Subject: Robot for carving marble

Hello,

We equip stone workshops with carving cells. Roughing out a marble figure by hand takes weeks, and our customers want a machine that works round a standing block. Please design a floor-mounted six-axis robot arm with a milling spindle. We expect to sell 60 a year.

The arm must carry 210 kg at its tool flange, the milling head included, and reach 2,700 mm from its vertical axis to the wrist centre. Workshops will also hang our block grippers on it, so the flange must be ISO 9409-1-160-6-M10. It should turn ±185° about its foot. Axis speeds, from foot to flange, are 86, 84, 84, 100, 110 and 184°/s. The spindle must give 15 kW and run to 12,000 rpm, with ISO 7388 size 40 tool holders. Positions must repeat within ±0.2 mm.

The arm may weigh 1,600 kg at most, which is what our customers' fork-lifts handle. Its foot has to stand on a concrete plinth 1.2 m square.

Jobs run for days without a break, in halls at 5 to 40 °C. Everything near the block is soaked in abrasive slurry, so the wrist must meet IP65. If the power fails, no axis may drop.

The control cabinet stands apart and is not part of this order. It runs on 400 V three-phase. Each cell supplies water at 3 bar, air at 8 bar and regulated air at 1.5 bar.

For manufacture, assume a normal machine builder's shop with milling, turning, grinding, sheet metal, welding and assembly. Its suppliers cover iron, steel and light-alloy foundries, forging, die casting, extrusion, plastics and rubber moulding, heat treatment, plating, electronics, and the usual drive and hydraulic catalogues.

Regards

## Design

The axes are A1 (vertical), A2 (shoulder), A3 (elbow), A4 (along the forearm), A5 (wrist bend) and A6 (flange).

**What 210 kg asks of the arm**

1. *Link lengths.* A2 stands 350 mm in front of A1, the link arm is 1,250 long and the forearm 1,100. Together they give the 2,700 mm reach.

2. *Load cases.* The payload weighs 2.06 kN. With the arm stretched out, the flange is 2,580 mm from A2, so the payload alone asks 5.3 kN m. With the arm's own weight I estimate 10.9 kN m at A2 and 4.3 at A3. Jobs run for days, so I count only the torque that a motor holds at stall.

**Holding up the shoulder**

3. *A hydropneumatic cylinder helps A2.* Without help, a 250:1 reducer at 80% efficiency needs a 55 N m motor. A counterweight 0.9 m behind the axis would need about 840 kg to carry 7.4 kN m, which breaks the mass limit. A cylinder with a 70 bore and a 50 rod pulls 1,885 mm² × 20 MPa = 38 kN. With the link arm level its lever is 197 mm, which gives 7.4 kN m. Two bladder accumulators feed it.

4. *Main drives.* A1 to A3 each have a motor of 28 N m at stall. Two-stage cycloidal reducers contain each joint's main bearing.

| Axis | Ratio | Drive holds | Static need | Motor speed |
|---|---|---|---|---|
| A1 | 201 | 4.5 kN m | none | 2,880 rpm |
| A2 | 250 | 5.6 kN m | 5.4 at worst, leaning back (estimate) | 3,500 rpm |
| A3 | 219 | 4.9 kN m | 4.3 (estimate) | 3,070 rpm |

A1's bearing sees about 13 kN m of tilt and allows 15.

**A slim wrist, away from the slurry**

5. *The wrist motors sit behind the elbow.* At the wrist, their 36 kg would add about 0.5 kN m to A3, nearly all its margin, and they would stand in the slurry. Instead three concentric shafts, 20, 35 and 50 mm across, run through the forearm. The A5 motor drives the inner one directly, and belts drive the tubes.

6. *The forearm axis lies 55 mm below A3.* A3's 35 mm input shaft then crosses above the 50 mm tube with 12.5 mm between them.

7. *Reduction comes last.* Mitre gears and toothed belts carry the motion through the fork at motor speed. The reducers at the joints divide their backlash by 161 on A5 and 97 on A6. A hollow reducer on A4 (171:1) lets the inner shafts through. With 10 N m motors the ratings are 1.4, 1.25 and 0.75 kN m. A5 can therefore hold 210 kg centred 0.6 m from its axis, less the wrist's own share, and A6 can hold it 0.36 m off centre.

8. *The tubes may grow.* Over 980 mm and 25 K, the aluminium forearm outgrows its steel tubes by about 0.25 mm. One bearing of each tube floats, 1 mm from its shoulder.

**Where the spindle points**

9. *The spindle stands square to A6.* In line with the flange, its tip would be about 1,000 mm from the wrist centre. Mounted square it is √(362² + 417²) = 552 mm away, so an angular error in the wrist moves the tip about half as far. The head, estimated at 75 kg, loads A5 with 75 × 9.81 × 0.362 = 266 N m. An adapter plate joins it to the ISO flange, which takes grippers once the head is off.

**Turning past a full circle**

10. *A1's stop trails.* A fixed lug can't allow 370° of travel. A steel ring under the column swings ±18° between pads before it loads a lug in the base, so the stop is met at about 186°. A2 and A3 have polyurethane sleeves on 50 mm pins pressed 70 mm deep. A3's peak of 11 kN m at 205 mm puts 54 kN on a pin: 150 MPa in its neck, and 97 in a seat that yields at 165.

**Weight where it matters**

11. *Iron below, aluminium above.* Base and column are ductile iron, for stiffness. The links that A2 and A3 lift are A356, at well under half iron's density. All are hollow shapes with inner seats, which cored sand casting gives at 60 a year. Welded boxes would need many seams and stress relief before boring. Steel rings 10 mm thick spread the screws' preload on the aluminium of the link arm and wrist housing.

**Slurry, water and oil**

12. *Cooling.* Water passes through the spindle's jacket and then feeds three nozzles aimed at the cutter's tip. At an estimated 16 l/min, 2.3 kW of loss warms it by 2 K.

13. *Sealing.* Air at 1.5 bar always leaves by the gap at the spindle's nose. Lip seals and O-rings part the wrist's oil rooms from its belts.

**Leads across the joints**

14. *Four rolling loops cross A1* in a trough round the base's pedestal. The 36 mm sleeves bend to radius 123 and the 32 mm ones to 114. For the 15 mm leads that is 8 diameters; their life in bending and twisting isn't shown, and has to be agreed with their maker. The motor leads of A3 to A6 then climb inside the link arm. The spindle's conduit and hose run outside, where they can be changed.

**Making**

- Base, column, link arm, forearm, fork, swing housing and spindle bracket: sand cast, milled, drilled in jigs, painted. The A356 castings go out for T6 treatment before milling.
- Wrist housing, cartridges, tool flange, A5 cap, piston and nozzle ring: turned, with their locating faces cut in one chucking where they must agree.
- Tubes and shafts: cut from tube or ground bar, and keyed; the tubes are hardened under their seals and ground.
- Cylinder blocks, adapter plate and terminal boxes: milled from solid.
- Covers, lids, clamp rings, stop ring and gaskets: laser cut. The spindle cover is spun.
- Bought: motors with brakes and resolvers, reducers, gears, belts, bearings, seals, accumulators, spindle, plugs and conduit.

**Assembly and service**

1. Set the base on a stand that is open underneath, and fit its boxes and loop clips.
2. Fit stop ring and A1 reducer to the column, lower it and bolt it from below. Add the A1 motor, then the A2 reducer and motor.
3. Fit link arm and counterbalance. Charge the cylinder once the arm is whole.
4. Build the forearm with wrist housing and A4 tube, and hang it on the link arm.
5. Build the wrist on a bench and tension its belts. Slide it in with its long shafts, then fit rear pulleys, belts, bearing shield and motors.
6. Add the milling head, conduits and hoses, then anchor the base.

A2's filler and level plugs are reached through the column's window, the upper rear belt through a hatch. The lower one is gauged through the bearing shield, with the A5 motor off. A5's brake sits in that motor, so a bar must first lock the swing housing to the fork; bar and seats have to be sized for A5's 1.25 kN m. A1 drains to a valve at the rear.

**Check against the brief**

- 210 kg: to be tested, once A2 is stronger. By estimate A2 has only 4% in hand with the load centred at the flange, and a centre 0.1 m further out uses that up. Tools and blocks sit further out, and from 20 to 5 °C the accumulators' gas loses about 5% of its pressure. Before release A2 needs a stronger motor or counterbalance, sized for the load centre that the buyer has yet to name.
- Reach 2,700 mm: met with the link arm level, which A2's stronger stop must still allow.
- ±185°: met; the stop comes at about 186°, and the stronger one must still clear 185°.
- Speeds: to be tested under full load. On A1 to A3 the ratios allow them within the motors' 3,600 rpm. The wrist motors must be ordered for slightly over 3,000 rpm, since A6's also makes up for the turning of A4 and A5.
- Spindle, tool taper and flange: met, by a 15 kW, 12,000 rpm spindle with taper 40, and six M10 on 160 mm round a 100 mm pilot.
- ±0.2 mm: to be tested. No encoder sits on the joints' outputs, so the lost motion of reducers and belts has to be summed first.
- Mass: met, 1,342 kg estimated of 1,600.
- Plinth: met, the foot is 1,060 mm across on 1,200. The anchors' hold in the concrete must still be worked out.
- 5 to 40 °C: to be tested for oil and motors over days of work; tube growth is allowed for.
- IP65: to be tested.
- Power failure: every axis has a brake; holding to be tested. The motors' order must name the brake torque, for A2 at least 5,400 / 250 = 22 N m.
- Supplies: met, with one water and two air couplings.

Weak spots, accepted except where I name a change:

- The stops hold peak drive torque and a slow overrun, not a full-speed crash. After one, pins and buffers must be renewed. A stop that breaks lets the arm swing on, so those of A1 to A3 must be sized to catch it at full speed with 210 kg. That energy has to be worked out. Thicker buffers may cost A3 some travel, and A2 some at the back, but A2 must still lower the link arm to level and A1 must keep its ±185°.
- The outside hoses keep A4 and A6 within half a turn.
- A1's output screws are reached only with the robot lifted. Nobody may work under it on the forks, so a service stand, open underneath like the one for assembly, must be supplied to bolt it to.
- The pilots that centre motors and reducers have 0.04 mm of play, so their large bores must be gauged and recut to size.

The model that follows doesn't yet have the stronger stops, the stronger A2, the lock for A5 or the service stand. The stops, A2 and the lock hold up its release; the stand must be ready before the first robot is serviced.

design.py (build123d, millimetres) builds the pieces and their assembly, and ends with product, the parts list, where each made piece names the folder of its shop programs. Part 1 of 5:

FILE: design.py
"""Six-axis robot of 210 kg payload and 2,700 mm reach, with a spindle for milling stone."""
import math
from bisect import bisect
from collections import defaultdict, namedtuple
from functools import cache
from itertools import accumulate

from build123d import *


# ---------------------------------------------------------------- axes
# Each link has its own frame: x forward, y to the robot's left, z up, origin on its joint.
SHOULDER_X, SHOULDER_Z = 350, 750
LINK_LENGTH = 1250
FOREARM_LENGTH, FOREARM_DROP = 1100, 55
FLANGE_X = 230
SPINDLE_X, TIP_Z = 362, -417
BASE_TURN, LEAN, DIP = 27.5, 20, 30.5
ANCHOR_SUNK = 3  # the anchors are cut off this far under the base's foot

COLUMN = Pos(0, 0, ANCHOR_SUNK) * Rot(0, 0, -90)
BASE = COLUMN * Rot(0, 0, BASE_TURN)
LINK = COLUMN * Pos(SHOULDER_X, 0, SHOULDER_Z) * Rot(0, -LEAN, 0)
FOREARM = LINK * Pos(0, 0, LINK_LENGTH) * Rot(0, LEAN + DIP, 0)
FORK = FOREARM * Pos(FOREARM_LENGTH, 0, -FOREARM_DROP)
SWING = FORK * Rot(0, -DIP, 0)
HEAD = SWING * Pos(SPINDLE_X, 0, 0)

# ---------------------------------------------------------------- standard sizes
PITCH = {3: 0.5, 4: 0.7, 5: 0.8, 6: 1, 8: 1.25, 10: 1.5, 12: 1.75, 16: 2, 20: 2.5, 24: 3}
FINE = {10: 1, 12: 1, 16: 1.5, 23: 1, 24: 1.5, 39: 3, 40: 1.5, 50: 1.5}  # pitches of plugs, fittings and rod ends
CLEAR = {3: 3.4, 4: 4.5, 5: 5.5, 6: 6.6, 8: 9, 10: 11, 12: 13.5, 16: 17.5, 20: 22, 24: 26}
CAP_HEAD = {3: (5.5, 2.5), 4: (7, 3), 5: (8.5, 4), 6: (10, 5), 8: (13, 6), 10: (16, 8), 12: (18, 10), 16: (24, 14)}  # ISO 4762: head, key
HEX_HEAD = {12: (18, 7.5), 16: (24, 10), 20: (30, 12.5)}  # ISO 4017: flats, height
WASHERS = {8: (8.4, 16, 1.6), 10: (10.5, 20, 2), 12: (13, 24, 2.5), 16: (17, 30, 3)}  # ISO 7089, 300 HV: bore, outside, thickness
PLAY, HUB_PLAY, SPIGOT_PLAY, PRESS, LEAD_IN = 0.04, 0.02, 0.16, 0.03, 0.8  # pilots that centre a drive have PLAY in H7 bores, other spigots SPIGOT_PLAY; bearing seats are PRESS tight
FLOAT_PLAY, FLOAT_ROOM = 0.02, 1  # the forearm grows more with heat than its steel tubes, so one bearing of each floats in an H7 seat, this far from the shoulder
K5 = 0.01  # the hollow shafts are ground to k5, this much over size, for their ball bearings
STOCK = 4  # on cast faces that are machined
SPOT_DEEP = 2  # spot faces take the cast skin from under heads
BONDED_SEAL = (12.7, 18, 1.5)  # for M12: bore, outside, thickness

# Cycloidal reducers with built-in main bearings. z = 0 is the case's mounting face, the output face lies at z = out
Bolts = namedtuple("Bolts", "pcd count m")
Reducer = namedtuple("Reducer", "od pilot spigot flange body out face case_bolts out_bolts back", defaults=(0,))  # back: bore of a rear cover that carries the input gear
SIZE_700 = Reducer(395, 353, 40, 30, 72, 85, 315, Bolts(374, 24, 12), Bolts(230, 18, 16))
SIZE_500 = Reducer(325, 284, 32, 28, 68, 80, 253, Bolts(304, 24, 12), Bolts(196, 12, 16))
SIZE_160 = Reducer(240, 200, 60, 14, 22, 30, 180, Bolts(220, 20, 8), Bolts(140, 12, 10))
SIZE_125 = Reducer(210, 178, 22, 18, 50, 58, 166, Bolts(194, 16, 8), Bolts(150, 22, 8), 36.1)
SIZE_80 = Reducer(190, 158, 20, 16, 48, 58, 142, Bolts(174, 12, 8), Bolts(124, 12, 8))
# A1 and A2 take size 700, whose bearings allow 15 kN m of tilt and 30 for a moment: stretched out with the rated load, A1 gets 13, and 23 in a hard stop.
REGISTER = 6  # depth at which an output face is centred in the link that it drives
CLAMP_THICK = 10  # steel rings spread the screws' preload where they hold light alloy
RATIO = {"A1": 201, "A2": 250, "A3": 219, "A4": 171, "A5": 161, "A6": 97}

# Servomotors. z = 0 is the flange's face, the shaft points to +z
Motor = namedtuple("Motor", "flange plate body long rear overall pilot bolts shaft shaft_long socket")  # socket: thread of the power socket
MAIN_MOTOR = Motor(192, 16, 180, 198, 150, 252, 180, Bolts(215, 4, 12), 32, 58, 40)
WRIST_MOTOR = Motor(150, 14, 142, 180, 124, 235, 130, Bolts(165, 4, 10), 28, 70, 23)

# Faces along each joint's axis
A1_CASE, A1_MOTOR = 300, 400  # z
A2_CASE, A2_MOTOR = -50, 32  # y
A3_CASE, A3_MOTOR = -105, 95  # y
REAR_X, FRONT_X, A4_CASE = -240, 558, 697  # x on the forearm
A5_CASE, A6_CASE = 64, 144  # y and x on the swing housing
A1_OUT, A2_OUT, A3_OUT = A1_CASE - SIZE_700.out, A2_CASE - SIZE_700.out, A3_CASE - SIZE_500.out
A4_OUT, A5_OUT, A6_OUT = A4_CASE + SIZE_160.out - FOREARM_LENGTH, A5_CASE + SIZE_125.out, A6_CASE + SIZE_80.out

# Wrist gearing
MOTOR_PITCH = 164  # between the wrist motors: belts of 584 on 32 teeth
CROSS_X = -243.5  # cross shafts in the fork's root: belts of 744 on 32 teeth, with 1 of slack for their idlers to take up
CARTRIDGE_D, CARTRIDGE_SEAT, CARTRIDGE_RECESS, CARTRIDGE_BOLTS = 80, 107, 110, Bolts(93, 4, 5)  # the seat is measured from the gears' apex
IDLER, IDLER_THROW = (90, 21), 6  # from the nearer shaft; half a turn of its eccentric takes up from 0.2 to 2.5 of belt

# End stops, which are met just beyond the ranges: polyurethane sleeves on pins for A2 and A3, pads for A1 and A5
# They hold the drives' peak torque, and an arm that is jogged at 250 mm/s before it is mastered; at full speed the controller's limits and the brakes stop it.
STOP_PIN_D, STOP_PIN_SEAT, STOP_COLLAR, BUFFER_BORE, BUFFER_D, BUFFER_LONG = 50, 72, 4, 44, 70, 40
PAD_D, PAD_HIGH, PAD_STUD = 40, 20, 10

# Parallel keys DIN 6885 A by shaft, with the standard depths of their seats in shaft and hub. The walls of the 35 and 50 tubes take only a 5 x 5, so their hubs are ordered with that keyway.
Key = namedtuple("Key", "wide high shaft hub")
KEYS = {20: Key(6, 6, 3.5, 2.8), 28: Key(8, 7, 4, 3.3), 32: Key(10, 8, 5, 3.3), **dict.fromkeys((35, 50), Key(5, 5, 3, 2.3))}

# Circlips DIN 471; those in bores are snap rings SB 62 and SB 72, which have no lugs to meet what turns inside them
Circlip = namedtuple("Circlip", "thick groove slot wide lug gap hole")
CIRCLIPS = {20: Circlip(1.2, 19, 1.3, 2.6, 4, 3.6, 2), 35: Circlip(1.5, 33, 1.6, 3.9, 5.6, 5, 2.5), 50: Circlip(2, 47, 2.15, 5.1, 6.9, 6.3, 2.5),
            62: Circlip(1.5, 63.2, 1.6, 2.3, 0, 12, 0), 72: Circlip(1.5, 73.8, 1.6, 2.8, 0, 14, 0)}


# ---------------------------------------------------------------- modelling helpers
WAYS = {"+X": (1, 0, 0), "-X": (-1, 0, 0), "+Y": (0, 1, 0), "-Y": (0, -1, 0), "+Z": (0, 0, 1), "-Z": (0, 0, -1)}
ORIGIN = (0, 0, 0)

# Machined features. up is the side that the tool comes from.
# Seat: a round face or bore with its floor at each of spots, cleared to the height high. cored: the hole that is there before; island: a spigot that stays; back: cut from behind, through the cored hole.
Seat = namedtuple("Seat", "name up spots d high cored fit island back", defaults=(0, False, 0, False))
# Slot: a round-ended pocket or face with its floor from a to b.
Slot = namedtuple("Slot", "name up a b d high")
# Holes: from their mouths at spots. kind: drill, ream, tap or fine (d is the thread, depth its length). point: the drill's angle.
Holes = namedtuple("Holes", "name up spots d depth kind point", defaults=("drill", 140))
JOBBER = 118  # the point of a plain twist drill


def facing(up, at=ORIGIN):
    """The plane at a point that looks toward up, which is a name or a direction."""
    way = Vector(WAYS.get(up, up))
    return Plane(origin=at, x_dir=(1, 0, 0) if abs(way.X) < 1e-6 else (0, 1, 0) if up in WAYS else (0, 0, 1), z_dir=way)


def place(up, at=ORIGIN, turn=0):
    return facing(up, at).location * Rot(0, 0, turn)


def polar(radius, angle):
    return radius * math.cos(math.radians(angle)), radius * math.sin(math.radians(angle))


def circle_of(bolts, up="+Z", at=ORIGIN, start=None):
    """The points of a bolt circle; they straddle the centre lines unless a first angle is given."""
    step = 360 / bolts.count
    return [tuple(facing(up, at).from_local_coords(polar(bolts.pcd / 2, (step / 2 if start is None else start) + k * step))) for k in range(bolts.count)]


def rod(up, at, d, length):
    return Solid.make_cylinder(d / 2, length, facing(up, at))


def boss(up, at, d, length, draft=3):
    """A drafted boss with its face, d across, at a point, reaching length back into the casting."""
    return Solid.make_cone(d / 2 + length * math.tan(math.radians(draft)), d / 2, length, facing(up, at).offset(-length))


def half_section(profile):
    """The sketch of a round piece, from (diameter, z) corners."""
    return Face(Wire.make_polygon([(d / 2, 0, z) for d, z in profile]))


def turned(profile, up="+Z", at=ORIGIN):
    return place(up, at, 17) * Solid.revolve(half_section(profile), 360, Axis.Z)


def rounded_outline(corners, radius):
    face = Face(Wire.make_polygon(corners))
    return face.fillet_2d(radius, face.vertices()).outer_wire()


def oblong(up, a, b, d):
    along = (Vector(b) - Vector(a)).normalized() * d / 2
    side, a, b = facing(up).z_dir.cross(along), Vector(a), Vector(b)
    return Wire([Edge.make_line(a - side, b - side), Edge.make_three_point_arc(b - side, b + along, b + side), Edge.make_line(b + side, a + side), Edge.make_three_point_arc(a + side, a - along, a - side)])


def pad(up, a, b, d, length, flare):
    """A round-ended boss with its face from a to b, which widens by flare as it goes into the casting."""
    back = facing(up).z_dir * length
    return Solid.make_loft([oblong(up, Vector(a) - back, Vector(b) - back, d + flare), oblong(up, a, b, d)], True)


THREADS, REAM_RUN_OUT = {"tap": PITCH, "fine": FINE}, 2


def drill_size(holes):
    """Diameter and full depth of the drill that goes first."""
    if holes.kind in THREADS:
        pitch = THREADS[holes.kind][holes.d]
        return round(holes.d - pitch + 0.01, 1), holes.depth + 3 * pitch
    return (holes.d - 0.2, holes.depth + REAM_RUN_OUT) if holes.kind == "ream" else (holes.d, holes.depth)


def cuts(feature):
    """The solids that a machined feature takes away."""
    f = feature
    if isinstance(f, Slot):
        return [Solid.extrude(Face(oblong(f.up, f.a, f.b, f.d)), facing(f.up).z_dir * f.high)]
    if isinstance(f, Holes):
        d, depth = drill_size(f)
        profile = [(0, 0.5), (f.d, 0.5), (f.d, -f.depth), *([(d, -f.depth), (d, -depth)] if f.kind != "drill" else []), (0, -depth - d / 2 / math.tan(math.radians(f.point / 2)))]
    elif f.fit and not f.island:
        profile = [(0, 0), (f.d, 0), (f.d, f.high - LEAD_IN), (f.d + 2 * LEAD_IN, f.high), (0, f.high)]
    else:
        high = -f.high if f.back else f.high
        profile = [(f.island, 0), (f.d, 0), (f.d, high), (f.island, high)]
    return [turned(profile, f.up, spot) for spot in f.spots]


def o_ring_groove(up, at, bore):
    """In a face, for a cord of 2.5, which it squeezes by a fifth."""
    return Seat("O-ring groove", up, [tuple(Vector(at) - facing(up).z_dir * 2)], bore + 6, 2, island=bore - 1)


def spot_faces(up, floors, d):
    return Seat("spot faces", up, floors, d, SPOT_DEEP + 1)


def machine(features):
    """Cuts the features, one after the other, from the part that is being built."""
    for feature in features:
        add(cuts(feature), mode=Mode.SUBTRACT)


# Mastering: across each joint a gauge cartridge faces a dimple in the next link. The probe is set on the cartridge, and its sprung stylus finds the dimple.
# They are in line with A1 at the middle of its range, the link arm upright, the forearm level and the wrist straight.
def gauge_holes(up, spot, wall):
    return [Holes("way for the stylus", up, [spot], 8, wall), Holes("gauge thread", up, [spot], 12, 14, "tap")]


def dimple(up, spot, deep=1.5):
    return Holes("mastering dimple", up, [spot], 5, deep)


def section(x, y0, y1, z0, z1, n, slope):
    """The outline across X at x. n: 2 an ellipse, 3 full, 6 nearly square. Both halves lean in from the parting at z = 0 by slope."""
    y, half, edges = (y0 + y1) / 2, (y1 - y0) / 2, []
    for high in (z1, z0):
        lean = slope * abs(high)
        turns = [k * math.pi / 400 for k in range(401)]
        rise = [abs(math.sin(t)) ** (2 / n) if 0 < k < 400 else 0 for k, t in enumerate(turns)]
        fine = [Vector(x, y + (half - lean * r) * math.copysign(abs(math.cos(t)) ** (2 / n), math.cos(t)), high * r) for t, r in zip(turns, rise)]
        run = [0, *accumulate((b - a).length for a, b in zip(fine, fine[1:]))]
        spots = [(bisect(run, s := run[-1] * k / 24) - 1, s) for k in range(1, 24)]
        points = [fine[0], *(fine[i] + (fine[i + 1] - fine[i]) * ((s - run[i]) / (run[i + 1] - run[i])) for i, s in spots), fine[-1]]
        ways = [Vector(0, -lean, way * high).normalized() * (run[-1] / 24) for way in (1, -1)]
        edges.append(Edge.make_spline(points, ways, parameters=list(range(25)), scale=False))
    return Wire(edges)


def even(rows, count):
    """Rows at even steps, on curves that pass through the given ones and never overshoot them."""
    steps = [math.hypot(b[0] - a[0], max(abs(v - u) for u, v in zip(a[1:5], b[1:5]))) for a, b in zip(rows, rows[1:])]
    rates = [[(v - u) / h for u, v in zip(a, b)] for a, b, h in zip(rows, rows[1:], steps)]
    slopes = [rates[0], *([2 * p * q / (p + q) if p * q > 0 else 0 for p, q in zip(a, b)] for a, b in zip(rates, rates[1:])), rates[-1]]
    out = []
    for i in range(count):
        s, k = i * sum(steps) / (count - 1), 0
        while k < len(steps) - 1 and s > steps[k]:
            s, k = s - steps[k], k + 1
        t, h = s / steps[k], steps[k]
        out.append([(1 + 2 * t) * (1 - t) ** 2 * a + t * (1 - t) ** 2 * h * p + t * t * (3 - 2 * t) * b + t * t * (t - 1) * h * q for a, b, p, q in zip(rows[k], rows[k + 1], slopes[k], slopes[k + 1])])
    return out


def body(rows, at=Plane.XY, draft=2, count=16):
    """A smooth solid along X through rows (x, y0, y1, z0, z1, n)."""
    return Solid.make_loft([at * section(*row, math.tan(math.radians(draft))) for row in even(rows, count)])


def side_outline(y, points, inset=0):
    """A curve through (x, z) points, closed by a straight line, at y; inset moves it inward."""
    moved = []
    for k, (x, z) in enumerate(points):
        (xa, za), (xb, zb) = points[max(k - 1, 0)], points[min(k + 1, len(points) - 1)]
        run = math.hypot(xb - xa, zb - za)
        moved.append(Vector(x - inset * (zb - za) / run, y, z + inset * (xb - xa) / run))
    return Wire([Edge.make_spline(moved, parameters=list(range(len(moved)))), Edge.make_line(moved[-1], moved[0])])


# ---------------------------------------------------------------- base
BASE_D, DRUM_TOP, ANCHOR_R, ANCHOR_SEAT, ANCHOR_LONG = 1060, 318, 455, 26, 55
ANCHORS = [(*polar(ANCHOR_R, 45 + 90 * k + side * 7.5), ANCHOR_SEAT) for k in range(4) for side in (-1, 1)]
BASE_TOP = A1_OUT + REGISTER
FOOT_CHAMFER = 1.5  # round the floor face
# Leads, water and air cross A1 in four rolling loops, a wide and a narrow one on each side. Each has a lane on the trough's floor and one under the column, and the wide one's bend rolls ahead of the narrow one's
# d: its sleeve. low_r, high_r: its lanes. bend, clip, hanger: angles from the front, with A1 at the middle of its range. port_x: its way in the column's floor.
Loop = namedtuple("Loop", "d low_r high_r bend clip hanger port_x")
WIDE_LOOP, NARROW_LOOP = Loop(36, 367, 268, 27, 117, 140, 18), Loop(32, 321, 311, 47, 142, 154, -21)
LOOPS = {"main": (WIDE_LOOP, -1), "spindle": (WIDE_LOOP, 1), "wrist": (NARROW_LOOP, -1), "data": (NARROW_LOOP, 1)}
TROUGH_Z, LOOP_HANGER_Z, LOOP_CLIP_HIGH = 26, 296, 26
LOOP_CLIPS = {name: Rot(0, 0, side * loop.clip) * Pos(loop.low_r, 0, TROUGH_Z) * Rot(0, 0, -90 * side) for name, (loop, side) in LOOPS.items()}
LOOP_HANGERS = {name: Rot(0, 0, side * loop.hanger) * Pos(loop.high_r, 0, LOOP_HANGER_Z) * Rot(0, 0, 90 * side) * Rot(180, 0, 0) for name, (loop, side) in LOOPS.items()}
A1_GAUGE = (*polar(382, -135), 354)
STOP_WIDE, BASE_STOP_R, BASE_STOP_Z = 70, 338, 290  # A1's stop is a lug inside the rear of the drum
BASE_WEB = A1_OUT - 26  # where the A1 output screws bear
BASE_OUTSIDE = [(0, -STOCK), (BASE_D, -STOCK), (BASE_D - 2, 18), (BASE_D - 14, 25), (880, 46), (852, 52), (842, 64), (838, 104), (832, 112), (818, 116), (806, 134), (776, DRUM_TOP), (0, DRUM_TOP)]
BASE_HOLLOW = [  # the cable trough round the pedestal, and the room under it
    (0, DRUM_TOP + 40), (750, DRUM_TOP + 40), (753, DRUM_TOP - 10), (782, 130), (790, 40), (770, TROUGH_Z), (480, TROUGH_Z), (444, 42), (376, BASE_WEB), (362, BASE_TOP + STOCK),
    (170, BASE_TOP + STOCK), (174, BASE_WEB - STOCK), (316, BASE_WEB - STOCK), (338, BASE_WEB - 16), (414, 6), (780, 6), (790, -2), (794, -50), (0, -50)]
BOX_PAD_X, BOX_Y, BOX_Z = -436, 112, 190  # two terminal boxes on the rear
BOX_SPOTS = [(BOX_PAD_X, side * BOX_Y, BOX_Z) for side in (-1, 1)]
BOX_BOLTS, BOX_PORT = Bolts(84, 4, 6), 60
# Water, air and A1's oil pass the drum under the boxes, behind the loops and far below the column's clips
PORT_Z, OIL_PORT_ANGLE = 85, 189
WATER_PORT, SEAL_AIR_PORT, TOOL_AIR_PORT, OIL_PORT = (place((*polar(1, a), 0), (*polar(420.5, a), PORT_Z)) for a in (170, 176, 181, OIL_PORT_ANGLE))
BASE_EARTH = (-480, 0, 28)
PLATE_ANGLE, PLATE_SIZE, PLATE_Z = 7, (112, 76), 172  # the pad of the rating plate
BASE_TOOLING = Holes("tooling holes", "+Z", circle_of(Bolts(680, 12, 8), "+Z", (0, 0, TROUGH_Z)), 8, 22)
DRAIN_ANGLES, DRAIN_D = (120, 150, 210, 240), 25  # the trough drains into the room under it, and that through channels under the foot
JACK_HOLES = [(*polar(495, a), 35) for a in (-68, 86, 195)]  # for levelling screws
BASE_CUTS = [
    Seat("floor face", "-Z", [ORIGIN], BASE_D + 6, STOCK + 2, 786),
    Seat("seat of the output screws", "-Z", [(0, 0, BASE_WEB)], 264, STOCK + 2, 166),
    *[Slot("drain channel", "-Z", (*polar(380, a), 8), (*polar(BASE_D / 2, a), 8), 30, 8) for a in (110, 160, 205, 250)],
    Holes("drains", "+Z", [(*polar(270, a), TROUGH_Z) for a in DRAIN_ANGLES], DRAIN_D, 22),
    Holes("loop clips", "+Z", [at.position for at in LOOP_CLIPS.values()], 12, 24, "tap"),
    Holes("levelling threads", "+Z", JACK_HOLES, 16, 40, "tap"),
    dimple("+Z", (*A1_GAUGE[:2], DRUM_TOP)),
    Seat("pedestal top", "+Z", [(0, 0, BASE_TOP)], 380, STOCK + 2, 164),
    Seat("A1 register", "+Z", [(0, 0, A1_OUT)], SIZE_700.face, REGISTER, 164, True),
    Holes("A1 output screws", "+Z", circle_of(SIZE_700.out_bolts, "+Z", (0, 0, A1_OUT)), CLEAR[16], 28),
    Seat("anchor spot faces", "+Z", ANCHORS, 64, 40),
    Holes("anchor holes", "+Z", ANCHORS, CLEAR[24], ANCHOR_SEAT + 1),
    Seat("earth spot face", "+Z", [BASE_EARTH], 56, 20),
    Holes("earth screw", "+Z", [BASE_EARTH], 8, 19, "tap"),
    Holes("cable ports", "-X", BOX_SPOTS, BOX_PORT + 6, 85),
    *[Holes(name, tuple(at.z_axis.direction), [at.position], m, 31, "fine") for name, at, m in
      (("water port", WATER_PORT, 24), ("air port", SEAL_AIR_PORT, 16), ("air port", TOOL_AIR_PORT, 16), ("oil port", OIL_PORT, 24))],
    Holes("way for the drain hose, drilled through the oil port", tuple(OIL_PORT.z_axis.direction), [(*polar(218, OIL_PORT_ANGLE), PORT_Z)], 20, 32),
    Holes("box screws", "-X", [p for spot in BOX_SPOTS for p in circle_of(BOX_BOLTS, "-X", spot)], 6, 14, "tap")]


@cache
def base_skin():
    with BuildPart() as skin:
        add(turned(BASE_OUTSIDE).rotate(Axis.Z, 110))
        add([boss("-X", spot, 100, 85) for spot in BOX_SPOTS])
        with Locations(Rot(0, 0, PLATE_ANGLE) * Pos(397, 0, PLATE_Z) * Rot(0, -5, 0)):
            Box(18, *PLATE_SIZE)
    return skin.part


@cache
def base_room():
    with BuildPart() as room:
        add(turned(BASE_HOLLOW))
        with BuildSketch(Plane.XZ):
            Polygon((-BASE_STOP_R, BASE_STOP_Z), (-BASE_STOP_R, DRUM_TOP), (-386, DRUM_TOP), (-386, BASE_STOP_Z - 24), align=None)
        extrude(amount=STOP_WIDE / 2, both=True, mode=Mode.SUBTRACT)
    return room.part


def make_base():
    with BuildPart() as base:
        add(base_skin())
        add(base_room(), mode=Mode.SUBTRACT)
        revolve(half_section([(BASE_D - 2 * FOOT_CHAMFER - 2, -1), (BASE_D + 2, -1), (BASE_D + 2, FOOT_CHAMFER + 1)]), Axis.Z, mode=Mode.SUBTRACT)
        machine([BASE_TOOLING, *BASE_CUTS])
    return base.part


# ---------------------------------------------------------------- rotating column
COLUMN_PARTING, COLUMN_WALL, COLUMN_FLOOR = 23, 17, 368
SHELL_ROWS = [  # y, radius forward of A2, radius above it, x of the neck, sink of the ridge, shortening of the tail
    (COLUMN_PARTING, 252, 252, 368, 0, 0), (110, 244, 245, 350, 3, 4), (180, 226, 232, 310, 6, 8), (230, 192, 210, 258, 9, 12), (262, 125, 172, 195, 18, 30), (280, 40, 125, 125, 38, 110)]
TUB_OUTLINE = [(322, 341), (290, 405), (234, 460), (150, 515), (70, 575), (10, 680), (-110, 718), (-280, 700), (-390, 672), (-438, 570), (-440, 440), (-340, 341)]  # right side
TUB_Y = -150
WINDOW = [(547, 760), (505, 872), (410, 924), (315, 920), (215, 858), (145, 755), (124, 655), (155, 596), (260, 578), (380, 583), (495, 635)]
TAIL_OUTLINE = [(-200, 560), (-200, 716), (-480, 722), (-620, 748), (-630, 590), (-420, 500)]
PIVOT_X, PIVOT_Z, PIVOT_FACE = -555, 665, -195  # counterbalance
PIN_D, PIN_SEAT = 50, 64
A2_BUFFER_R, A2_BUFFER_ANGLE, A2_GAUGE_R, A2_GAUGE_ANGLE = 268, 222, 218, 198
# A1 turns more than a full circle, so its stop trails: a ring under the column, whose arm swings between two padded lugs
STOP_RING_SEAT, STOP_RING_THICK, STOP_TRAIL, STOP_KEEPERS = 456, 24.2, 18, Bolts(434, 3, 12)
STOP_RING_PLATE, STOP_RING_PLAY = 25, 0.6  # rolled plate strays by more than the ring's end play, so both its faces are ground
STOP_LUG_Y = STOP_WIDE / 2 + PAD_HIGH
STOP_LUG = [(246, STOP_LUG_Y), (327, STOP_LUG_Y), (309, 120), (222, 120)]
A1_PADS = [Rot(0, 0, side * STOP_TRAIL) * place((0, -side, 0), (x, side * STOP_LUG_Y, A1_CASE + STOP_RING_THICK / 2)) for side in (-1, 1) for x in (266, 307)]
COLUMN_DRAINS = [(x, TUB_Y, COLUMN_FLOOR + DRAIN_D / 2 + 0.5) for x in (-290, -245, 240)]
TYPE_PAD, TYPE_PAD_SIZE = (-206, 285, 567), (80, 76)  # the pad of the type plate
LIFT_PADS, LIFT_FACE, LIFT_HOLES = (74, -86), 290, (472, 642)  # x, y and z of the fork-lift pads
GUARD_SEAT, GUARD_Y, GUARD_SCREW_Y, GUARD_SCREW_ANGLES = 490, 20, 8, (-8, 100, 144)
HARNESS_FLOOR_PORT, HARNESS_SIDE_PORT, HARNESS_HOLE = (-282, 0), (-180, 428), 51  # x y, x z and diameter
COLUMN_EARTH, MOTOR_SEAL_DEEP, FLOOR_PORT_D, FLOOR_THICK = (200, TUB_Y, 400), 1.6, 100, 29
FOOT_HOLDER_R, FOOT_HOLDER_ANGLES, FOOT_HOLDER_Z = 376, (-11, 97), 354
TOP_PAD, TAIL_PAD, SIDE_PAD, RIDGE_PAD = (300, 72, 1004), (-378, 200, 678), (-358, 274, 592), (222, 231, 922)
ACCESSORY_SEATS = {"+Z": [Vector(TAIL_PAD) - (0, 0, SPOT_DEEP)], "+Y": [Vector(spot) - (0, SPOT_DEEP, 0) for spot in (SIDE_PAD, RIDGE_PAD)]}
LIFT_SEATS = [(x, LIFT_FACE - SPOT_DEEP, LIFT_HOLES[0]) for x in LIFT_PADS]
SUPPLY_PORT, HOSE_PORT, A1_OIL, A2_OIL = (-460, 100, 450), (-460, -62, 500), (-112, 0, A1_MOTOR), (SHOULDER_X, A2_MOTOR, SHOULDER_Z + 112)
A1_DIPSTICK, A1_EARTH = (0, 112, A1_MOTOR), (-108, -40, A1_MOTOR)
MOTOR_THREAD, MOTOR_BOSS_Y = 22, -3  # oil lies behind both motors' screws, so their threads are blind; those of A2 end in bosses


def on_a2(y):
    return SHOULDER_X, y, SHOULDER_Z


def round_a2(radius, angle, y):
    return SHOULDER_X + polar(radius, angle)[0], y, SHOULDER_Z + polar(radius, angle)[1]


A2_BUFFER, A2_GAUGE = round_a2(A2_BUFFER_R, A2_BUFFER_ANGLE, -62), round_a2(A2_GAUGE_R, A2_GAUGE_ANGLE, A2_MOTOR - 4)
A2_DRAIN, A2_LEVEL = round_a2(167, 270, A2_MOTOR - 4), round_a2(144, 38, A2_MOTOR - 4)  # at the bottom of the reducer, and at three quarters of its height


def shell_outline(y, forward, above, neck, sink, tail, inset=0):
    low = 342 + (y - COLUMN_PARTING) / 40
    arc = [(SHOULDER_X + polar(forward, a)[0], SHOULDER_Z + polar(above, a)[1]) for a in (-52, -22, 8, 38, 68, 98, 128)]
    ridge = [(75, 832 - sink), (-90, 738 - sink), (-270 + tail / 2, 694 - sink), (-392 + tail, 672 - sink)]
    return side_outline(y, [(neck + 18, low), (neck, 400), ((neck * 2 + arc[0][0]) / 3 - 5, 475), *arc, *ridge, (-440 + tail, 570 - sink / 2), (-452 + tail, 440), (-350 + tail, low)], inset)


def tub_outline(y, inset=0):
    draft = (COLUMN_PARTING - y) / 22
    return side_outline(y, [(x, max(z, 343 + draft)) for x, z in TUB_OUTLINE], inset + draft)


@cache
def column_skin():
    with BuildPart() as skin:
        add(Solid.make_loft([shell_outline(*row) for row in even(SHELL_ROWS, 10)]))
        add(Solid.make_loft([tub_outline(COLUMN_PARTING + 2), tub_outline(TUB_Y)], True))
        add(turned([(0, A1_CASE - STOCK), (STOP_RING_SEAT + 2 * STOCK, A1_CASE - STOCK), (472, 340), (600, 340), (776, 330), (780, 323), (800, 323), (800, 342), (788, 348), (440, 374), (0, 400)]))
        add(turned([(0, -2), (GUARD_SEAT - 1, -2), (GUARD_SEAT, 0), (GUARD_SEAT - 1.2, 28), (430, 32), (410, 77), (0, 77)], "-Y", on_a2(COLUMN_PARTING)))
        add(pad("-Y", (230, -8, 450), (230, -8, 600), 210, 33, 4))  # web under the A2 boss
        add(Solid.make_loft([rounded_outline([(x, -124, z) for x, z in TAIL_OUTLINE], 24), rounded_outline([(-420 + (x + 420) * 0.98, -156, 640 + (z - 640) * 0.98) for x, z in TAIL_OUTLINE], 22)], True))
        add(boss("-Y", (PIVOT_X, PIVOT_FACE, PIVOT_Z), 96, 46, 12))
        add([boss("-Y", A2_BUFFER, 76, 87, 2), boss("-Y", round_a2(A2_GAUGE_R, A2_GAUGE_ANGLE, A2_CASE - 5), 30, 56, 2)])
        for side in (-1, 1):
            extrude(Rot(0, 0, side * STOP_TRAIL) * Face(Wire.make_polygon([(x, side * y, A1_CASE - 8) for x, y in STOP_LUG])), 50, dir=(0, 0, 1))
        add([boss("-Z", at.position, 28, 46) for at in LOOP_HANGERS.values()])
        with BuildSketch(facing("+Y", TYPE_PAD).offset(-8)):
            RectangleRounded(*TYPE_PAD_SIZE, 6)
        extrude(amount=8, taper=5)
        add([pad("+Y", (x, LIFT_FACE, 395), (x, LIFT_FACE, LIFT_HOLES[1]), 46, 30, 14) for x in LIFT_PADS])
        add(boss("+Y", SIDE_PAD, 34, 26, 10))
        add([boss("+Z", TOP_PAD, 88, 30, 6), boss("+Y", RIDGE_PAD, 34, 110, 2)])
        add(boss("+Z", TAIL_PAD, 56, 40, 6))
        add([boss("+Z", (*polar(FOOT_HOLDER_R, a), FOOT_HOLDER_Z), 38, 16, 10) for a in FOOT_HOLDER_ANGLES])
        add(boss("+Z", A1_GAUGE, 26, 14, 10))
    return skin.part


@cache
def column_room():
    """The hollow of the shell and the trough, with the openings by which their core is carried."""
    inner = [(y - COLUMN_WALL * (y / 280) ** 3 if k else A2_MOTOR - 4, *rest) for k, (y, *rest) in enumerate(SHELL_ROWS)]
    with BuildPart() as room:
        add(Solid.make_loft([shell_outline(*row, COLUMN_WALL) for row in even(inner, 10)]))
        add(Solid.make_loft([tub_outline(-12, COLUMN_WALL), tub_outline(TUB_Y + 20, COLUMN_WALL)], True))
        split(bisect_by=Plane.XY.offset(COLUMN_FLOOR))
        extrude(Face(rounded_outline([(x, y, COLUMN_FLOOR) for x, y in ((-340, -108), (102, -108), (102, 244), (-340, 244))], 32)), 520, dir=(0, 0, 1))
        add(Solid.make_loft([Wire([Edge.make_spline([Vector(340 + (x - 340) * f, y, 750 + (z - 750) * f) for x, z in WINDOW], periodic=True)]) for y, f in ((150, 1.01), (340, 0.985))], True))
        add(boss("+Y", on_a2(A2_MOTOR + STOCK), 252, 12, 20), mode=Mode.SUBTRACT)
        add(boss("+Z", (0, 0, A1_MOTOR + STOCK), 252, 40, 8), mode=Mode.SUBTRACT)
        add(turned([(0, -96), (170, -96), (170, -54), (310, -54), (345, -37), (345, 4), (342, 50), (0, 50)], "-Y", on_a2(A2_CASE)))
        add([boss("-Y", spot, 24, 10, 10) for spot in circle_of(MAIN_MOTOR.bolts, "-Y", on_a2(MOTOR_BOSS_Y))], mode=Mode.SUBTRACT)
        add(turned([(0, -120), (170, -120), (170, -66), (230, -60), (270, -46), (326, -45), (345, -37), (345, 40), (0, 44)], "-Z", (0, 0, A1_CASE)))
        add(rod("-Z", (*HARNESS_FLOOR_PORT, COLUMN_FLOOR + 2), FLOOR_PORT_D, 100))
    return room.part


COLUMN_TOOLING = [
    Holes("tooling holes in the foot", "-Z", [(*polar(345, a), 335) for a in (-150, -120, -90, -70, -52, 70, 90, 110)], 8, 26),
    Holes("tooling holes in the tail", "-Y", [(-600, -156, 725), (-600, -156, 600), (-500, -156, 570), (-490, -156, 702)], 8, 34),
    *[Holes("tooling holes in the sides", up, [(x, y, LIFT_HOLES[0]) for x in LIFT_PADS], 8, 48) for up, y in (("-Y", TUB_Y), ("+Y", LIFT_FACE))],
    Holes("pilots of A2's filler and level plugs", "-Y", [(x, A2_MOTOR - 28, z) for x, _, z in (A2_OIL, A2_LEVEL)], 8, 36)]
COLUMN_CUTS = [
    Seat("A1 case face", "-Z", [(0, 0, A1_CASE)], 474, STOCK + 2, 340),
    Seat("seat of the stop ring", "-Z", [(0, 0, A1_CASE + STOP_RING_THICK + STOP_RING_PLAY)], STOP_RING_SEAT + 40, STOP_RING_THICK + STOP_RING_PLAY, island=STOP_RING_SEAT),
    Holes("keepers of the stop ring", "-Z", circle_of(STOP_KEEPERS, "-Z", (0, 0, A1_CASE)), 12, 26, "tap"),
    *[Holes("stop pad", tuple(at.z_axis.direction), [at.position], 8, PAD_STUD + 2, "tap") for at in A1_PADS],
    Holes("loop clips", "-Z", [at.position for at in LOOP_HANGERS.values()], 12, 20, "tap"),
    Seat("A1 case bore", "-Z", [(0, 0, A1_CASE + SIZE_700.spigot + 2)], SIZE_700.pilot, SIZE_700.spigot + 2, 330, True),
    Seat("A1 motor bore", "-Z", [(0, 0, A1_MOTOR + 6)], MAIN_MOTOR.pilot, 46, 166),
    Seat("A1 motor face", "-Z", [(0, 0, A1_MOTOR)], 260, 8, MAIN_MOTOR.pilot, back=True),
    Seat("A1 motor seal", "-Z", [(0, 0, A1_MOTOR - MOTOR_SEAL_DEEP)], MAIN_MOTOR.pilot + 5.4, 8, MAIN_MOTOR.pilot, back=True),
    Holes("A1 case screws", "-Z", circle_of(SIZE_700.case_bolts, "-Z", (0, 0, A1_CASE)), 12, 26, "tap"),
    Holes("A1 motor screws", "+Z", circle_of(MAIN_MOTOR.bolts, "+Z", (0, 0, A1_MOTOR)), 12, MOTOR_THREAD, "tap"),
    Seat("A2 case face", "-Y", [on_a2(A2_CASE)], 420, STOCK + 2, 340),
    Seat("A2 case bore", "-Y", [on_a2(A2_CASE + SIZE_700.spigot + 2)], SIZE_700.pilot, SIZE_700.spigot + 2, 326, True),
    Seat("A2 motor bore", "-Y", [on_a2(A2_MOTOR + 6)], MAIN_MOTOR.pilot, 38, 166),
    Seat("A2 motor face", "-Y", [on_a2(A2_MOTOR)], 260, 8, MAIN_MOTOR.pilot, back=True),
    Seat("A2 motor seal", "-Y", [on_a2(A2_MOTOR - MOTOR_SEAL_DEEP)], MAIN_MOTOR.pilot + 5.4, 8, MAIN_MOTOR.pilot, back=True),
    Holes("A2 case screws", "-Y", circle_of(SIZE_700.case_bolts, "-Y", on_a2(A2_CASE)), 12, 24, "tap"),
    Holes("A2 motor screws", "+Y", circle_of(MAIN_MOTOR.bolts, "+Y", on_a2(A2_MOTOR)), 12, MOTOR_THREAD, "tap"),
    Holes("stop pin", "-Y", [A2_BUFFER], STOP_PIN_D, 92, "ream"),
    Holes("drains", "-Y", COLUMN_DRAINS, DRAIN_D, 46),
    Holes("pivot bore", "-Y", [(PIVOT_X, PIVOT_FACE, PIVOT_Z)], PIN_D, 74, "ream"),
    Holes("harness port in the side", "-Y", [(HARNESS_SIDE_PORT[0], TUB_Y, HARNESS_SIDE_PORT[1])], HARNESS_HOLE, 24),
    Holes("earth screw", "-Y", [COLUMN_EARTH], 8, 24, "tap"),
    Holes("conduit holders", "+Z", [(*polar(FOOT_HOLDER_R, a), FOOT_HOLDER_Z) for a in FOOT_HOLDER_ANGLES], 12, 30, "tap"),
    Holes("spindle supply port", "-X", [SUPPLY_PORT], 68, 55),
    Holes("hose port", "-X", [HOSE_PORT], 38, 62),
    *[spot_faces(side, floors, 22) for side, floors in ACCESSORY_SEATS.items()],
    *[Holes("threads for accessories", side, floors, 12, 24, "tap") for side, floors in ACCESSORY_SEATS.items()],
    *gauge_holes("+Z", A1_GAUGE, 28),
    *gauge_holes("+Y", A2_GAUGE, 85),
    Holes("A2 oil plug", "+Y", [A2_OIL], 16, 37, "fine"),
    Holes("A2 oil level", "+Y", [A2_LEVEL], 10, 26, "fine"),
    Holes("A2 oil drain", "-Y", [Vector(A2_DRAIN) - (0, 36, 0)], 16, 41, "fine"),
    Holes("A1 oil plug and dipstick", "+Z", [A1_OIL, A1_DIPSTICK], 16, 50, "fine"),
    Holes("earth screw", "+Z", [A1_EARTH], 8, 20, "tap"),
    *[Holes("guard screw", (polar(1, a)[0], 0, polar(1, a)[1]), [round_a2(GUARD_SEAT / 2, a, GUARD_SCREW_Y)], 6, 12, "tap") for a in GUARD_SCREW_ANGLES],
    spot_faces("+Y", LIFT_SEATS, 40),
    Holes("fork-lift screws", "+Y", [(x, LIFT_FACE, z) for x in LIFT_PADS for z in LIFT_HOLES], 20, 40, "tap")]


def make_column():
    with BuildPart() as column:
        add(column_skin())
        add(column_room(), mode=Mode.SUBTRACT)
        machine([*COLUMN_TOOLING, *COLUMN_CUTS])
    return column.part


# ---------------------------------------------------------------- link arm
ALONG_LINK = Plane(origin=ORIGIN, x_dir=(0, 0, 1), z_dir=(1, 0, 0))  # rows: height, inner and outer side, rear, front, fullness
LINK_ROWS = [(0, 150, 385, -150, 192, 6), (200, 156, 412, -146, 180, 6), (420, 160, 422, -139, 152, 6), (700, 166, 408, -130, 136, 5), (950, 180, 368, -130, 132, 5), (1100, 188, 326, -134, 134, 5), (1260, 192, 304, -140, 140, 5)]
LINK_ROOM_ROWS = [(-50, 167, 360, -132, 176, 5), (200, 172, 394, -128, 162, 5), (420, 178, 404, -121, 134, 5), (700, 184, 390, -112, 118, 5), (950, 198, 350, -112, 114, 5), (1080, 212, 313, -112, 112, 5), (1190, 216, 296, -90, 90, 4)]
GUSSET_ROWS = [(90, 72, 240, -170, 196, 3), (200, 92, 240, -138, 172, 2.6), (300, 128, 240, -110, 150, 2.4), (430, 166, 240, -70, 110, 2.2)]
GUSSET_ROOM_ROWS = [(228, 120, 230, -105, 140, 2.6), (300, 147, 232, -90, 125, 2.4), (366, 168, 234, -60, 92, 2.2)]
SKIRT_D, SKIRT_Y, CROWN_Y = 456, -60, -328
FOOT_WEB, CROWN_WEB = A2_OUT - 30, A3_OUT - 26  # where the output screws bear
CRANK = (-200, -20)  # x z of the counterbalance pin
HEEL_ROOT, HEEL_HIGH, HEEL_LONG, HEEL_WIDE = (-147, -168, 0), 100, 60, 40  # the beam's rear wall runs out on the foot in a curved heel
A2_LUG_ANGLES, A3_STOP_R, A3_STOP_Y, A3_GAUGE_R = (153, 325), 205, -128, 300
LINK_EARTH = (183, -270, 0)
HAND_HOLES = [(22, -196, 416), (-4, -204, 809)]  # they carry the core
COVER_BOLTS = Bolts(256, 6, 6)
LINK_HOLDERS = [(90, -424, 160), (30, -412, 800)]


def on_a3(y):
    return 0, y, LINK_LENGTH


@cache
def link_skin():
    with BuildPart() as skin:
        add(body(LINK_ROWS, ALONG_LINK))
        add(body(GUSSET_ROWS, ALONG_LINK, count=8))
        add(turned([(0, -STOCK), (SKIRT_D, -STOCK), (SKIRT_D, 60), (SKIRT_D - 8, 94), (SKIRT_D - 36, 109), (0, 112)], "-Y", (0, SKIRT_Y, 0)))
        add(turned([(0, -STOCK), (286, -STOCK), (296, 10), (296, 120), (292, 144), (280, 153), (0, 153)], "-Y", on_a3(A3_OUT + REGISTER)))
        add(boss("-Y", (CRANK[0], PIVOT_FACE - STOCK, CRANK[1]), 90, 72, 3))
        with BuildSketch(Plane(origin=HEEL_ROOT, x_dir=(0, -1, 0), z_dir=(1, 0, 0))):
            Polygon((0, HEEL_LONG), (0, -HEEL_HIGH), (HEEL_HIGH / 2, -HEEL_HIGH), (HEEL_HIGH, 0), align=None)
            with Locations((HEEL_HIGH, HEEL_LONG)):
                Ellipse(HEEL_HIGH, HEEL_LONG, mode=Mode.SUBTRACT)
        extrude(amount=HEEL_WIDE)
        for angle, rake in zip(A2_LUG_ANGLES, (-18, 18)):  # each lug leans into its blow
            (xa, za), (xb, zb) = polar(208, angle + rake), polar(A2_BUFFER_R, angle)
            add(pad("+Y", (xa, -68, za), (xb, -68, zb), 43, 40, 2))
        add(pad("+Y", (0, A3_STOP_Y, LINK_LENGTH - A3_STOP_R), (0, A3_STOP_Y, LINK_LENGTH - A3_GAUGE_R), 50, 64, 5))
        add([boss("-Y", (x, y - STOCK, z), 44, 32, 15) for x, y, z in LINK_HOLDERS])
    return skin.part


@cache
def link_room():
    with BuildPart() as room:
        add([body(LINK_ROOM_ROWS, ALONG_LINK), body(GUSSET_ROOM_ROWS, ALONG_LINK, count=6)])
        add(turned([(0, 10), (416, 14), (416, 130), (394, 148), (352, 148), (338, 125), (176, 125), (176, -FOOT_WEB + STOCK), (264, -FOOT_WEB + STOCK), (264, 450), (0, 454)], "-Y"))
        add(boss("+Y", (CRANK[0], -126, CRANK[1]), 86, 26, 6), mode=Mode.SUBTRACT)
        add([rod("+Y", spot, 62, 80) for spot in HAND_HOLES])
        add(turned([(0, 130), (144, 133), (144, -CROWN_WEB + STOCK), (230, -CROWN_WEB + STOCK), (230, 380), (0, 384)], "-Y", on_a3(0)))
    return room.part


LINK_TOOLING = [
    Holes("tooling holes", "+Y", [*[(polar(A2_BUFFER_R, a)[0], -68, polar(A2_BUFFER_R, a)[1]) for a in A2_LUG_ANGLES], (0, A3_STOP_Y, LINK_LENGTH - A3_STOP_R)], 8, 82),
    Holes("tooling hole", "-Y", [(0, -346, LINK_LENGTH - A3_STOP_R)], 8, 30)]
LINK_CUTS = [
    Seat("skirt rim", "+Y", [(0, SKIRT_Y, 0)], SKIRT_D + 14, STOCK + 2, 410),
    Seat("foot face", "+Y", [(0, A2_OUT + REGISTER, 0)], 360, STOCK + 2, 170),
    Seat("A2 register", "+Y", [(0, A2_OUT, 0)], SIZE_700.face, REGISTER, 170, True),
    Seat("seat of the A2 screws", "+Y", [(0, FOOT_WEB, 0)], 260, 8, 174, back=True),
    Holes("A2 output screws", "+Y", circle_of(SIZE_700.out_bolts, "+Y", (0, A2_OUT, 0)), CLEAR[16], 31),
    Seat("crown face", "+Y", [on_a3(A3_OUT + REGISTER)], 304, STOCK + 2, 138),
    Seat("A3 register", "+Y", [on_a3(A3_OUT)], SIZE_500.face, REGISTER, 138, True),
    Seat("seat of the A3 screws", "+Y", [on_a3(CROWN_WEB)], 226, 8, 142, back=True),
    Holes("A3 output screws", "+Y", circle_of(SIZE_500.out_bolts, "+Y", on_a3(A3_OUT)), CLEAR[16], 27),
    Seat("cover face", "-Y", [on_a3(CROWN_Y)], 292, STOCK + 2, 224),
    Holes("cover screws", "-Y", circle_of(COVER_BOLTS, "-Y", on_a3(CROWN_Y)), 6, 14, "tap"),
    Seat("crank face, off centre to clear the beam", "-Y", [(CRANK[0] - 12, PIVOT_FACE, CRANK[1] - 4)], 104, STOCK + 2),
    Seat("crank bore", "-Y", [(CRANK[0], PIVOT_FACE + PIN_SEAT + 6, CRANK[1])], PIN_D, PIN_SEAT + 6, 0, True),
    Holes("earth screw", "-Z", [LINK_EARTH], 8, 19, "tap"),
    dimple("+Y", (polar(A2_GAUGE_R, A2_GAUGE_ANGLE)[0], SKIRT_Y, polar(A2_GAUGE_R, A2_GAUGE_ANGLE)[1])),
    dimple("+Y", (0, A3_STOP_Y, LINK_LENGTH - A3_GAUGE_R)),
    Seat("holder faces", "-Y", LINK_HOLDERS, 50, STOCK + 2),
    Holes("holder studs", "-Y", LINK_HOLDERS, 12, 20, "tap")]


def make_link_arm():
    with BuildPart() as link:
        add(link_skin())
        add(link_room(), mode=Mode.SUBTRACT)
        machine([*LINK_TOOLING, *LINK_CUTS])
    return link.part

# ---------------------------------------------------------------- forearm
ALONG_FOREARM = Plane(origin=ORIGIN, x_dir=(1, 0, 0), z_dir=(0, -1, 0))  # rows: x, bottom, top, left, right, fullness
FRONT_WALL = 42  # the wrist housing's screws stand in oil, so their threads are blind
FOREARM_ROWS = [(REAR_X - STOCK, -328, 200, -92, 88, 6), (-190, -324, 214, -102, 92, 6), (-120, -306, 218, -110, 95, 5), (20, -262, 182, -122, 98, 4),
                (150, -228, 128, -135, 104, 3), (290, -204, 86, -135, 116, 2.4), (420, -187, 72, -128, 120, 2.1), (FRONT_X + STOCK, -173, 63, -118, 118, 2)]
FOREARM_ROOM_ROWS = [(REAR_X + 15, -312, 190, -82, 77, 5), (-120, -292, 205, -97, 83, 5), (20, -249, 168, -109, 86, 4), (150, -215, 114, -122, 92, 3),
                     (290, -191, 73, -122, 104, 2.4), (420, -174, 59, -115, 108, 2.1), (FRONT_X - FRONT_WALL, -160, 50, -105, 105, 2)]
WRIST_MOTOR_SPOTS = [(REAR_X, 0, -FOREARM_DROP + k * MOTOR_PITCH) for k in (1, 0, -1)]  # A4, A5, A6
BRIDGE_X, TUBE_BEARING_X, A3_OIL, A3_GAUGE = -167, -159, (0, -73, 168), (0, -84, -A3_GAUGE_R)
A3_BUFFERS = [(polar(A3_STOP_R, a)[0], -118, polar(A3_STOP_R, a)[1]) for a in (-7, 43)]
A3_DRAIN = Pos(0, A3_OIL[1], 0) * Rot(0, 150, 0) * Pos(0, 0, 240)  # its way runs in a rib, from the oil chamber to a flat on the belly
ROLLER, LUG_SCREW = (232, 102, 108), (300, 101, 76)
LUG_ROWS = [(30, 150, 430, -44, 100, 2.6), (100, 160, 346, -28, 100, 3), (135, 172, 296, -16, 98, 3.4), (156, 187, 273, -12, 94, 3.4), (168, 205, 255, -9, 80, 3)]  # z, rear, front, right, left, fullness
PORT, PORT_SUNK = (401, 135, -FOREARM_DROP), 9  # inspection port
HATCH, HATCH_SCREWS = (-165, 0, 222), 52  # over the belts
ELBOW_HOLDER = (272, -117, 56)
FOREARM_TOOLING = [Holes("tooling holes", side, [(x, y, z) for x, z in ((-35, -205), (-100, -240), (-160, 140))], 8, 44) for side, y in (("+Y", 116), ("-Y", -98))]
HOUSING_BOLTS, SHIELD_SEAT = Bolts(160, 12, 12), 12


def on_a4(x):
    return x, 0, -FOREARM_DROP


@cache
def forearm_skin():
    with BuildPart() as skin:
        add(body(FOREARM_ROWS, ALONG_FOREARM))
        add(boss("-Y", (0, A3_CASE - STOCK, 0), 332, STOCK - A3_CASE, 2))
        add([pad("-Y", (0.84 * x, y - STOCK, 0.84 * z), (x, y - STOCK, z), 86, STOP_PIN_SEAT + STOCK, 4) for x, y, z in A3_BUFFERS])
        add(pad("-Y", (25, -112, -225), (25, -112, -285), 98, A3_GAUGE[1] + 112, 3))  # ear for the gauge
        add(pad("-Y", Vector(ELBOW_HOLDER) + (-12, -20, -22), Vector(ELBOW_HOLDER) + (14, -20, -22), 43, 120, 6))
        add(body(LUG_ROWS, Plane.ZX, count=8))
        add(boss("+Y", Vector(ROLLER) + (0, 2, 0), 64, 26, 8))
        add(boss("+Y", PORT, 104, 22, 12))
        add([boss("-Y", Vector(PORT) - (0, PORT_SUNK, 0), 76, 12, 10), boss("-Y", ROLLER, 112, 20, 10)], mode=Mode.SUBTRACT)
        add(pad("+Z", Vector(HATCH) + (0, -36, 0), Vector(HATCH) + (0, 36, 0), 64, 20, 6))
        add([boss(f.up, spot, 26, 26, 10) for f in FOREARM_TOOLING for spot in f.spots])
        add(boss("+Y", LUG_SCREW, 18, 20, 10))
        add(A3_DRAIN * boss("+Z", ORIGIN, 22, 18, 10))  # the drain's drill starts square, on a flat that is half raised and half sunk
        add(A3_DRAIN * boss("-Z", ORIGIN, 24, 30, 10), mode=Mode.SUBTRACT)
        add(turned([(0, 0), (262, 0), (296, 50), (0, 50)], "+Y", (0, A3_MOTOR + STOCK, 0)), mode=Mode.SUBTRACT)  # scoop for the A3 motor
    return skin.part


@cache
def forearm_room():
    with BuildPart() as room:
        add(body(FOREARM_ROOM_ROWS, ALONG_FOREARM))
        add(turned([(0, 38), (90, 38), (110, 50), (300, 56), (330, 66), (330, 120), (0, 120)], "-Y"), mode=Mode.SUBTRACT)  # wall of the A3 oil chamber
        add(boss("-Y", (0, A3_MOTOR - 24, 0), 270, 70, 15), mode=Mode.SUBTRACT)
        add([boss("+Y", Vector(spot) + (0, STOP_PIN_SEAT + beyond, 0), 94, STOP_PIN_SEAT) for spot, beyond in zip(A3_BUFFERS, (2, 14))], mode=Mode.SUBTRACT)
        with Locations(A3_DRAIN * Pos(0, -14, -35)):
            Box(26, 56, 110, mode=Mode.SUBTRACT)
        with Locations(on_a4(BRIDGE_X + 12)):  # bridge for the tube's bearing
            Box(32, 260, 100, mode=Mode.SUBTRACT)
        add([rod("-X", (x + 20, y, z), WRIST_MOTOR.pilot - 2 * STOCK, 70) for x, y, z in WRIST_MOTOR_SPOTS])
        add(rod("+X", on_a4(FRONT_X - FRONT_WALL - 8), 122, 110))
        add(pad("-Z", Vector(HATCH) + (0, -20, -34), Vector(HATCH) + (0, 20, -34), 40, 50, 2))
        add(boss("+Y", (0, 150, 0), 166, 90, 2))
        add(turned([(0, 30), (36, 30), (36, 74), (72, 74), (80, 68), (262, 68), (276, 76), (276, 150), (0, 150)], "-Y"))
        add(Solid.extrude(Face(rounded_outline([(180, 4, 50), (360, 4, 50), (254, 4, 152), (196, 4, 142)], 14)), (0, 58, 0)))
    return room.part


FOREARM_CUTS = [
    Seat("A3 case face", "-Y", [(0, A3_CASE, 0)], 340, 18, 270),
    Seat("A3 case bore", "-Y", [(0, A3_CASE + SIZE_500.spigot + 3, 0)], SIZE_500.pilot, SIZE_500.spigot + 3, 258, True),
    Seat("seal boss", "-Y", [(0, -70, 0)], 84, STOCK + 2, 32),
    Seat("shaft passage", "-Y", [(0, -36, 0)], 44, 34, 32),
    Seat("seal bore", "-Y", [(0, -61, 0)], 52, 9, 44, True),
    Holes("A3 case screws", "-Y", circle_of(SIZE_500.case_bolts, "-Y", (0, A3_CASE, 0)), 12, 26, "tap"),
    Holes("A3 oil plug", "+Z", [Vector(A3_OIL) + (0, 0, 6)], 10, 34, "fine"),
    *[Holes("A3 oil drain", tuple(A3_DRAIN.z_axis.direction), [A3_DRAIN.position], *sizes) for sizes in ((10, 16, "fine"), (8.5, 100, "drill", JOBBER))],
    Seat("buffer faces", "-Y", A3_BUFFERS, 90, STOCK + 2),
    Holes("stop pins", "-Y", A3_BUFFERS, STOP_PIN_D, STOP_PIN_SEAT + 2.5, "ream", JOBBER),
    *gauge_holes("+Y", A3_GAUGE, 30),
    Holes("screw in the lug", "+Y", [LUG_SCREW], 6, 14, "tap"),
    Seat("A3 motor face", "+Y", [(0, A3_MOTOR, 0)], 258, STOCK + 2, 160),
    Seat("A3 motor bore", "+Y", [(0, A3_MOTOR - 26, 0)], MAIN_MOTOR.pilot, 26, 160, True),
    Holes("A3 motor screws", "+Y", circle_of(MAIN_MOTOR.bolts, "+Y", (0, A3_MOTOR, 0)), 12, 28, "tap"),
    Holes("roller screw", "+Y", [ROLLER], 16, 29, "tap"),
    Holes("port", "+Y", [Vector(PORT) - (0, PORT_SUNK, 0)], 62, 22),
    Slot("motor face", "-X", (REAR_X, 0, -300), (REAR_X, 0, 175), 210, STOCK + 2),
    Seat("motor bores; the outer two let their motors slide to tighten the belts", "-X", [(x + 17, y, z) for x, y, z in WRIST_MOTOR_SPOTS[::2]], WRIST_MOTOR.pilot + 2, 17, 118),
    Seat("A5 motor bore", "-X", [on_a4(REAR_X + SHIELD_SEAT)], WRIST_MOTOR.pilot, SHIELD_SEAT, 118, True),
    Seat("bridge face", "-X", [on_a4(BRIDGE_X)], 94, STOCK + 2),
    Seat("tube passage", "-X", [on_a4(BRIDGE_X + 29)], 66, 29),
    Seat("tube bearing seat", "-X", [on_a4(TUBE_BEARING_X + 12)], 72 - PRESS, TUBE_BEARING_X + 12 - BRIDGE_X, 66, True),
    Seat("circlip groove", "-X", [on_a4(TUBE_BEARING_X - CIRCLIPS[72].slot)], CIRCLIPS[72].groove, CIRCLIPS[72].slot, 66, back=True),
    Holes("wrist motor screws", "-X", [p for spot in WRIST_MOTOR_SPOTS for p in circle_of(WRIST_MOTOR.bolts, "-X", spot)], 10, 20, "tap"),
    Seat("wrist face", "+X", [on_a4(FRONT_X)], 250, STOCK + 2, 116),
    Seat("wrist register", "+X", [on_a4(FRONT_X - FRONT_WALL - 2)], 130, FRONT_WALL + 2, 116, True),
    Holes("wrist housing screws", "+X", circle_of(HOUSING_BOLTS, "+X", on_a4(FRONT_X)), 12, 30, "tap"),
    Holes("elbow holder", "+Z", [ELBOW_HOLDER], 12, 20, "tap"),
    *[Holes("threads for accessories", f.up, f.spots, 10, 42, "tap") for f in FOREARM_TOOLING],
    Holes("hatch screws", "+Z", [(HATCH[0], side * HATCH_SCREWS, HATCH[2]) for side in (-1, 1)], 6, 12, "tap")]


def make_forearm():
    with BuildPart() as forearm:
        add(forearm_skin())
        add(forearm_room(), mode=Mode.SUBTRACT)
        machine(FOREARM_CUTS)
    return forearm.part


# ---------------------------------------------------------------- wrist fork
FORK_REAR, CHEEK_R, CAP_Y, BELT_RIM_Y = A4_OUT - REGISTER, 108, 158, -174
FORK_ROWS = [(FORK_REAR - STOCK, -101, 101, -101, 101, 2), (-348, -102.5, 102.5, -101, 101, 2), (-305, -118, 120, -100, 100, 3), (-240, -128, 138, -99, 99, 3.6), (-125, -136, 156, -102, 102, 4.5),
             *[(polar(CHEEK_R, a)[1], -136 + a / 20, 157 - a / 20, -polar(CHEEK_R, a)[0], polar(CHEEK_R, a)[0], 5) for a in (0, 20, 40, 55, 70, 82)]]
GAP_Y = (-98, 125)  # between the cheeks
A5_STOP, NOSE_D = 126, 190  # at this angle the swing housing's nose lies on a pad


def on_stop_face(along, side):
    """x and z of a point on the face that carries a pad."""
    x, z, _ = Vector(along, NOSE_D / 2 + PAD_HIGH).rotate(Axis.Z, A5_STOP)
    return x, side * z


A5_PADS = [place((polar(1, A5_STOP - 90)[0], 0, side * polar(1, A5_STOP - 90)[1]), (x, 0, z)) for side in (-1, 1) for x, z in [on_stop_face(122, side)]]
GAP_OUTLINE = [(150, -140), (150, 140), (-228, 140), on_stop_face(156, 1), on_stop_face(94, 1), on_stop_face(94, -1), on_stop_face(156, -1), (-228, -140)]
BELT_CASE_D, BELT_ROOM_D, BELT_FLOOR, CAP_PLUG = 150, 124, 123, 118
BELT_COVER_R = (BELT_CASE_D + BELT_ROOM_D) / 4
BELT_COVER_SCREWS = [(x, BELT_RIM_Y, side * BELT_COVER_R) for x in (CROSS_X, CROSS_X / 2, 0) for side in (-1, 1)] + [(CROSS_X - BELT_COVER_R, BELT_RIM_Y, 0), (BELT_COVER_R, BELT_RIM_Y, 0)]
IDLER_SCREWS = [(x + side * (IDLER[0] - IDLER_THROW), -BELT_FLOOR, side * IDLER[1]) for x, side in ((CROSS_X, 1), (0, -1))]
A5_GAUGE, A4_GAUGE_X, FORK_PLUG, FORK_SEAL = (-125, CAP_Y, 0), -371, (-265, 30, -101), 156
FORK_PLUG_FACE = spot_faces("-Z", [FORK_PLUG], 30)
FORK_VENT = (-275, -45, 99)  # opposite the oil plug
A5_PAD_SCREWS = [Vector(A5_GAUGE) + (0, 0, side * 21) for side in (-1, 1)]


@cache
def fork_skin():
    with BuildPart() as skin:
        add(body(FORK_ROWS))
        add(pad("-Y", (CROSS_X, BELT_RIM_Y - STOCK, 0), (0, BELT_RIM_Y - STOCK, 0), BELT_CASE_D, 104, 20))
        add(turned([(0, 100), (212, 100), (212, 138), (204, 152), (188, CAP_Y + STOCK), (0, CAP_Y + STOCK)], "+Y"))
        add(pad("+Y", Vector(A5_GAUGE) + (0, STOCK, -16), Vector(A5_GAUGE) + (0, STOCK, 16), 30, 14, 4))
        add(boss("-Z", Vector(FORK_PLUG) - (0, 0, SPOT_DEEP), 27, 8 + SPOT_DEEP, 15))
        add(pad("-Z", (-238, -16, 96), (-238, 28, 96), 40, 8, 16), mode=Mode.SUBTRACT)  # sunk panel
    return skin.part


@cache
def fork_gap():
    with BuildPart() as gap:
        extrude(Face(rounded_outline([(x, GAP_Y[0], z) for x, z in GAP_OUTLINE], 14)), GAP_Y[1] - GAP_Y[0], dir=(0, 1, 0))
        add(boss("-Y", (0, A5_OUT - STOCK, 0), 168, 10, 10), mode=Mode.SUBTRACT)
    return gap.part
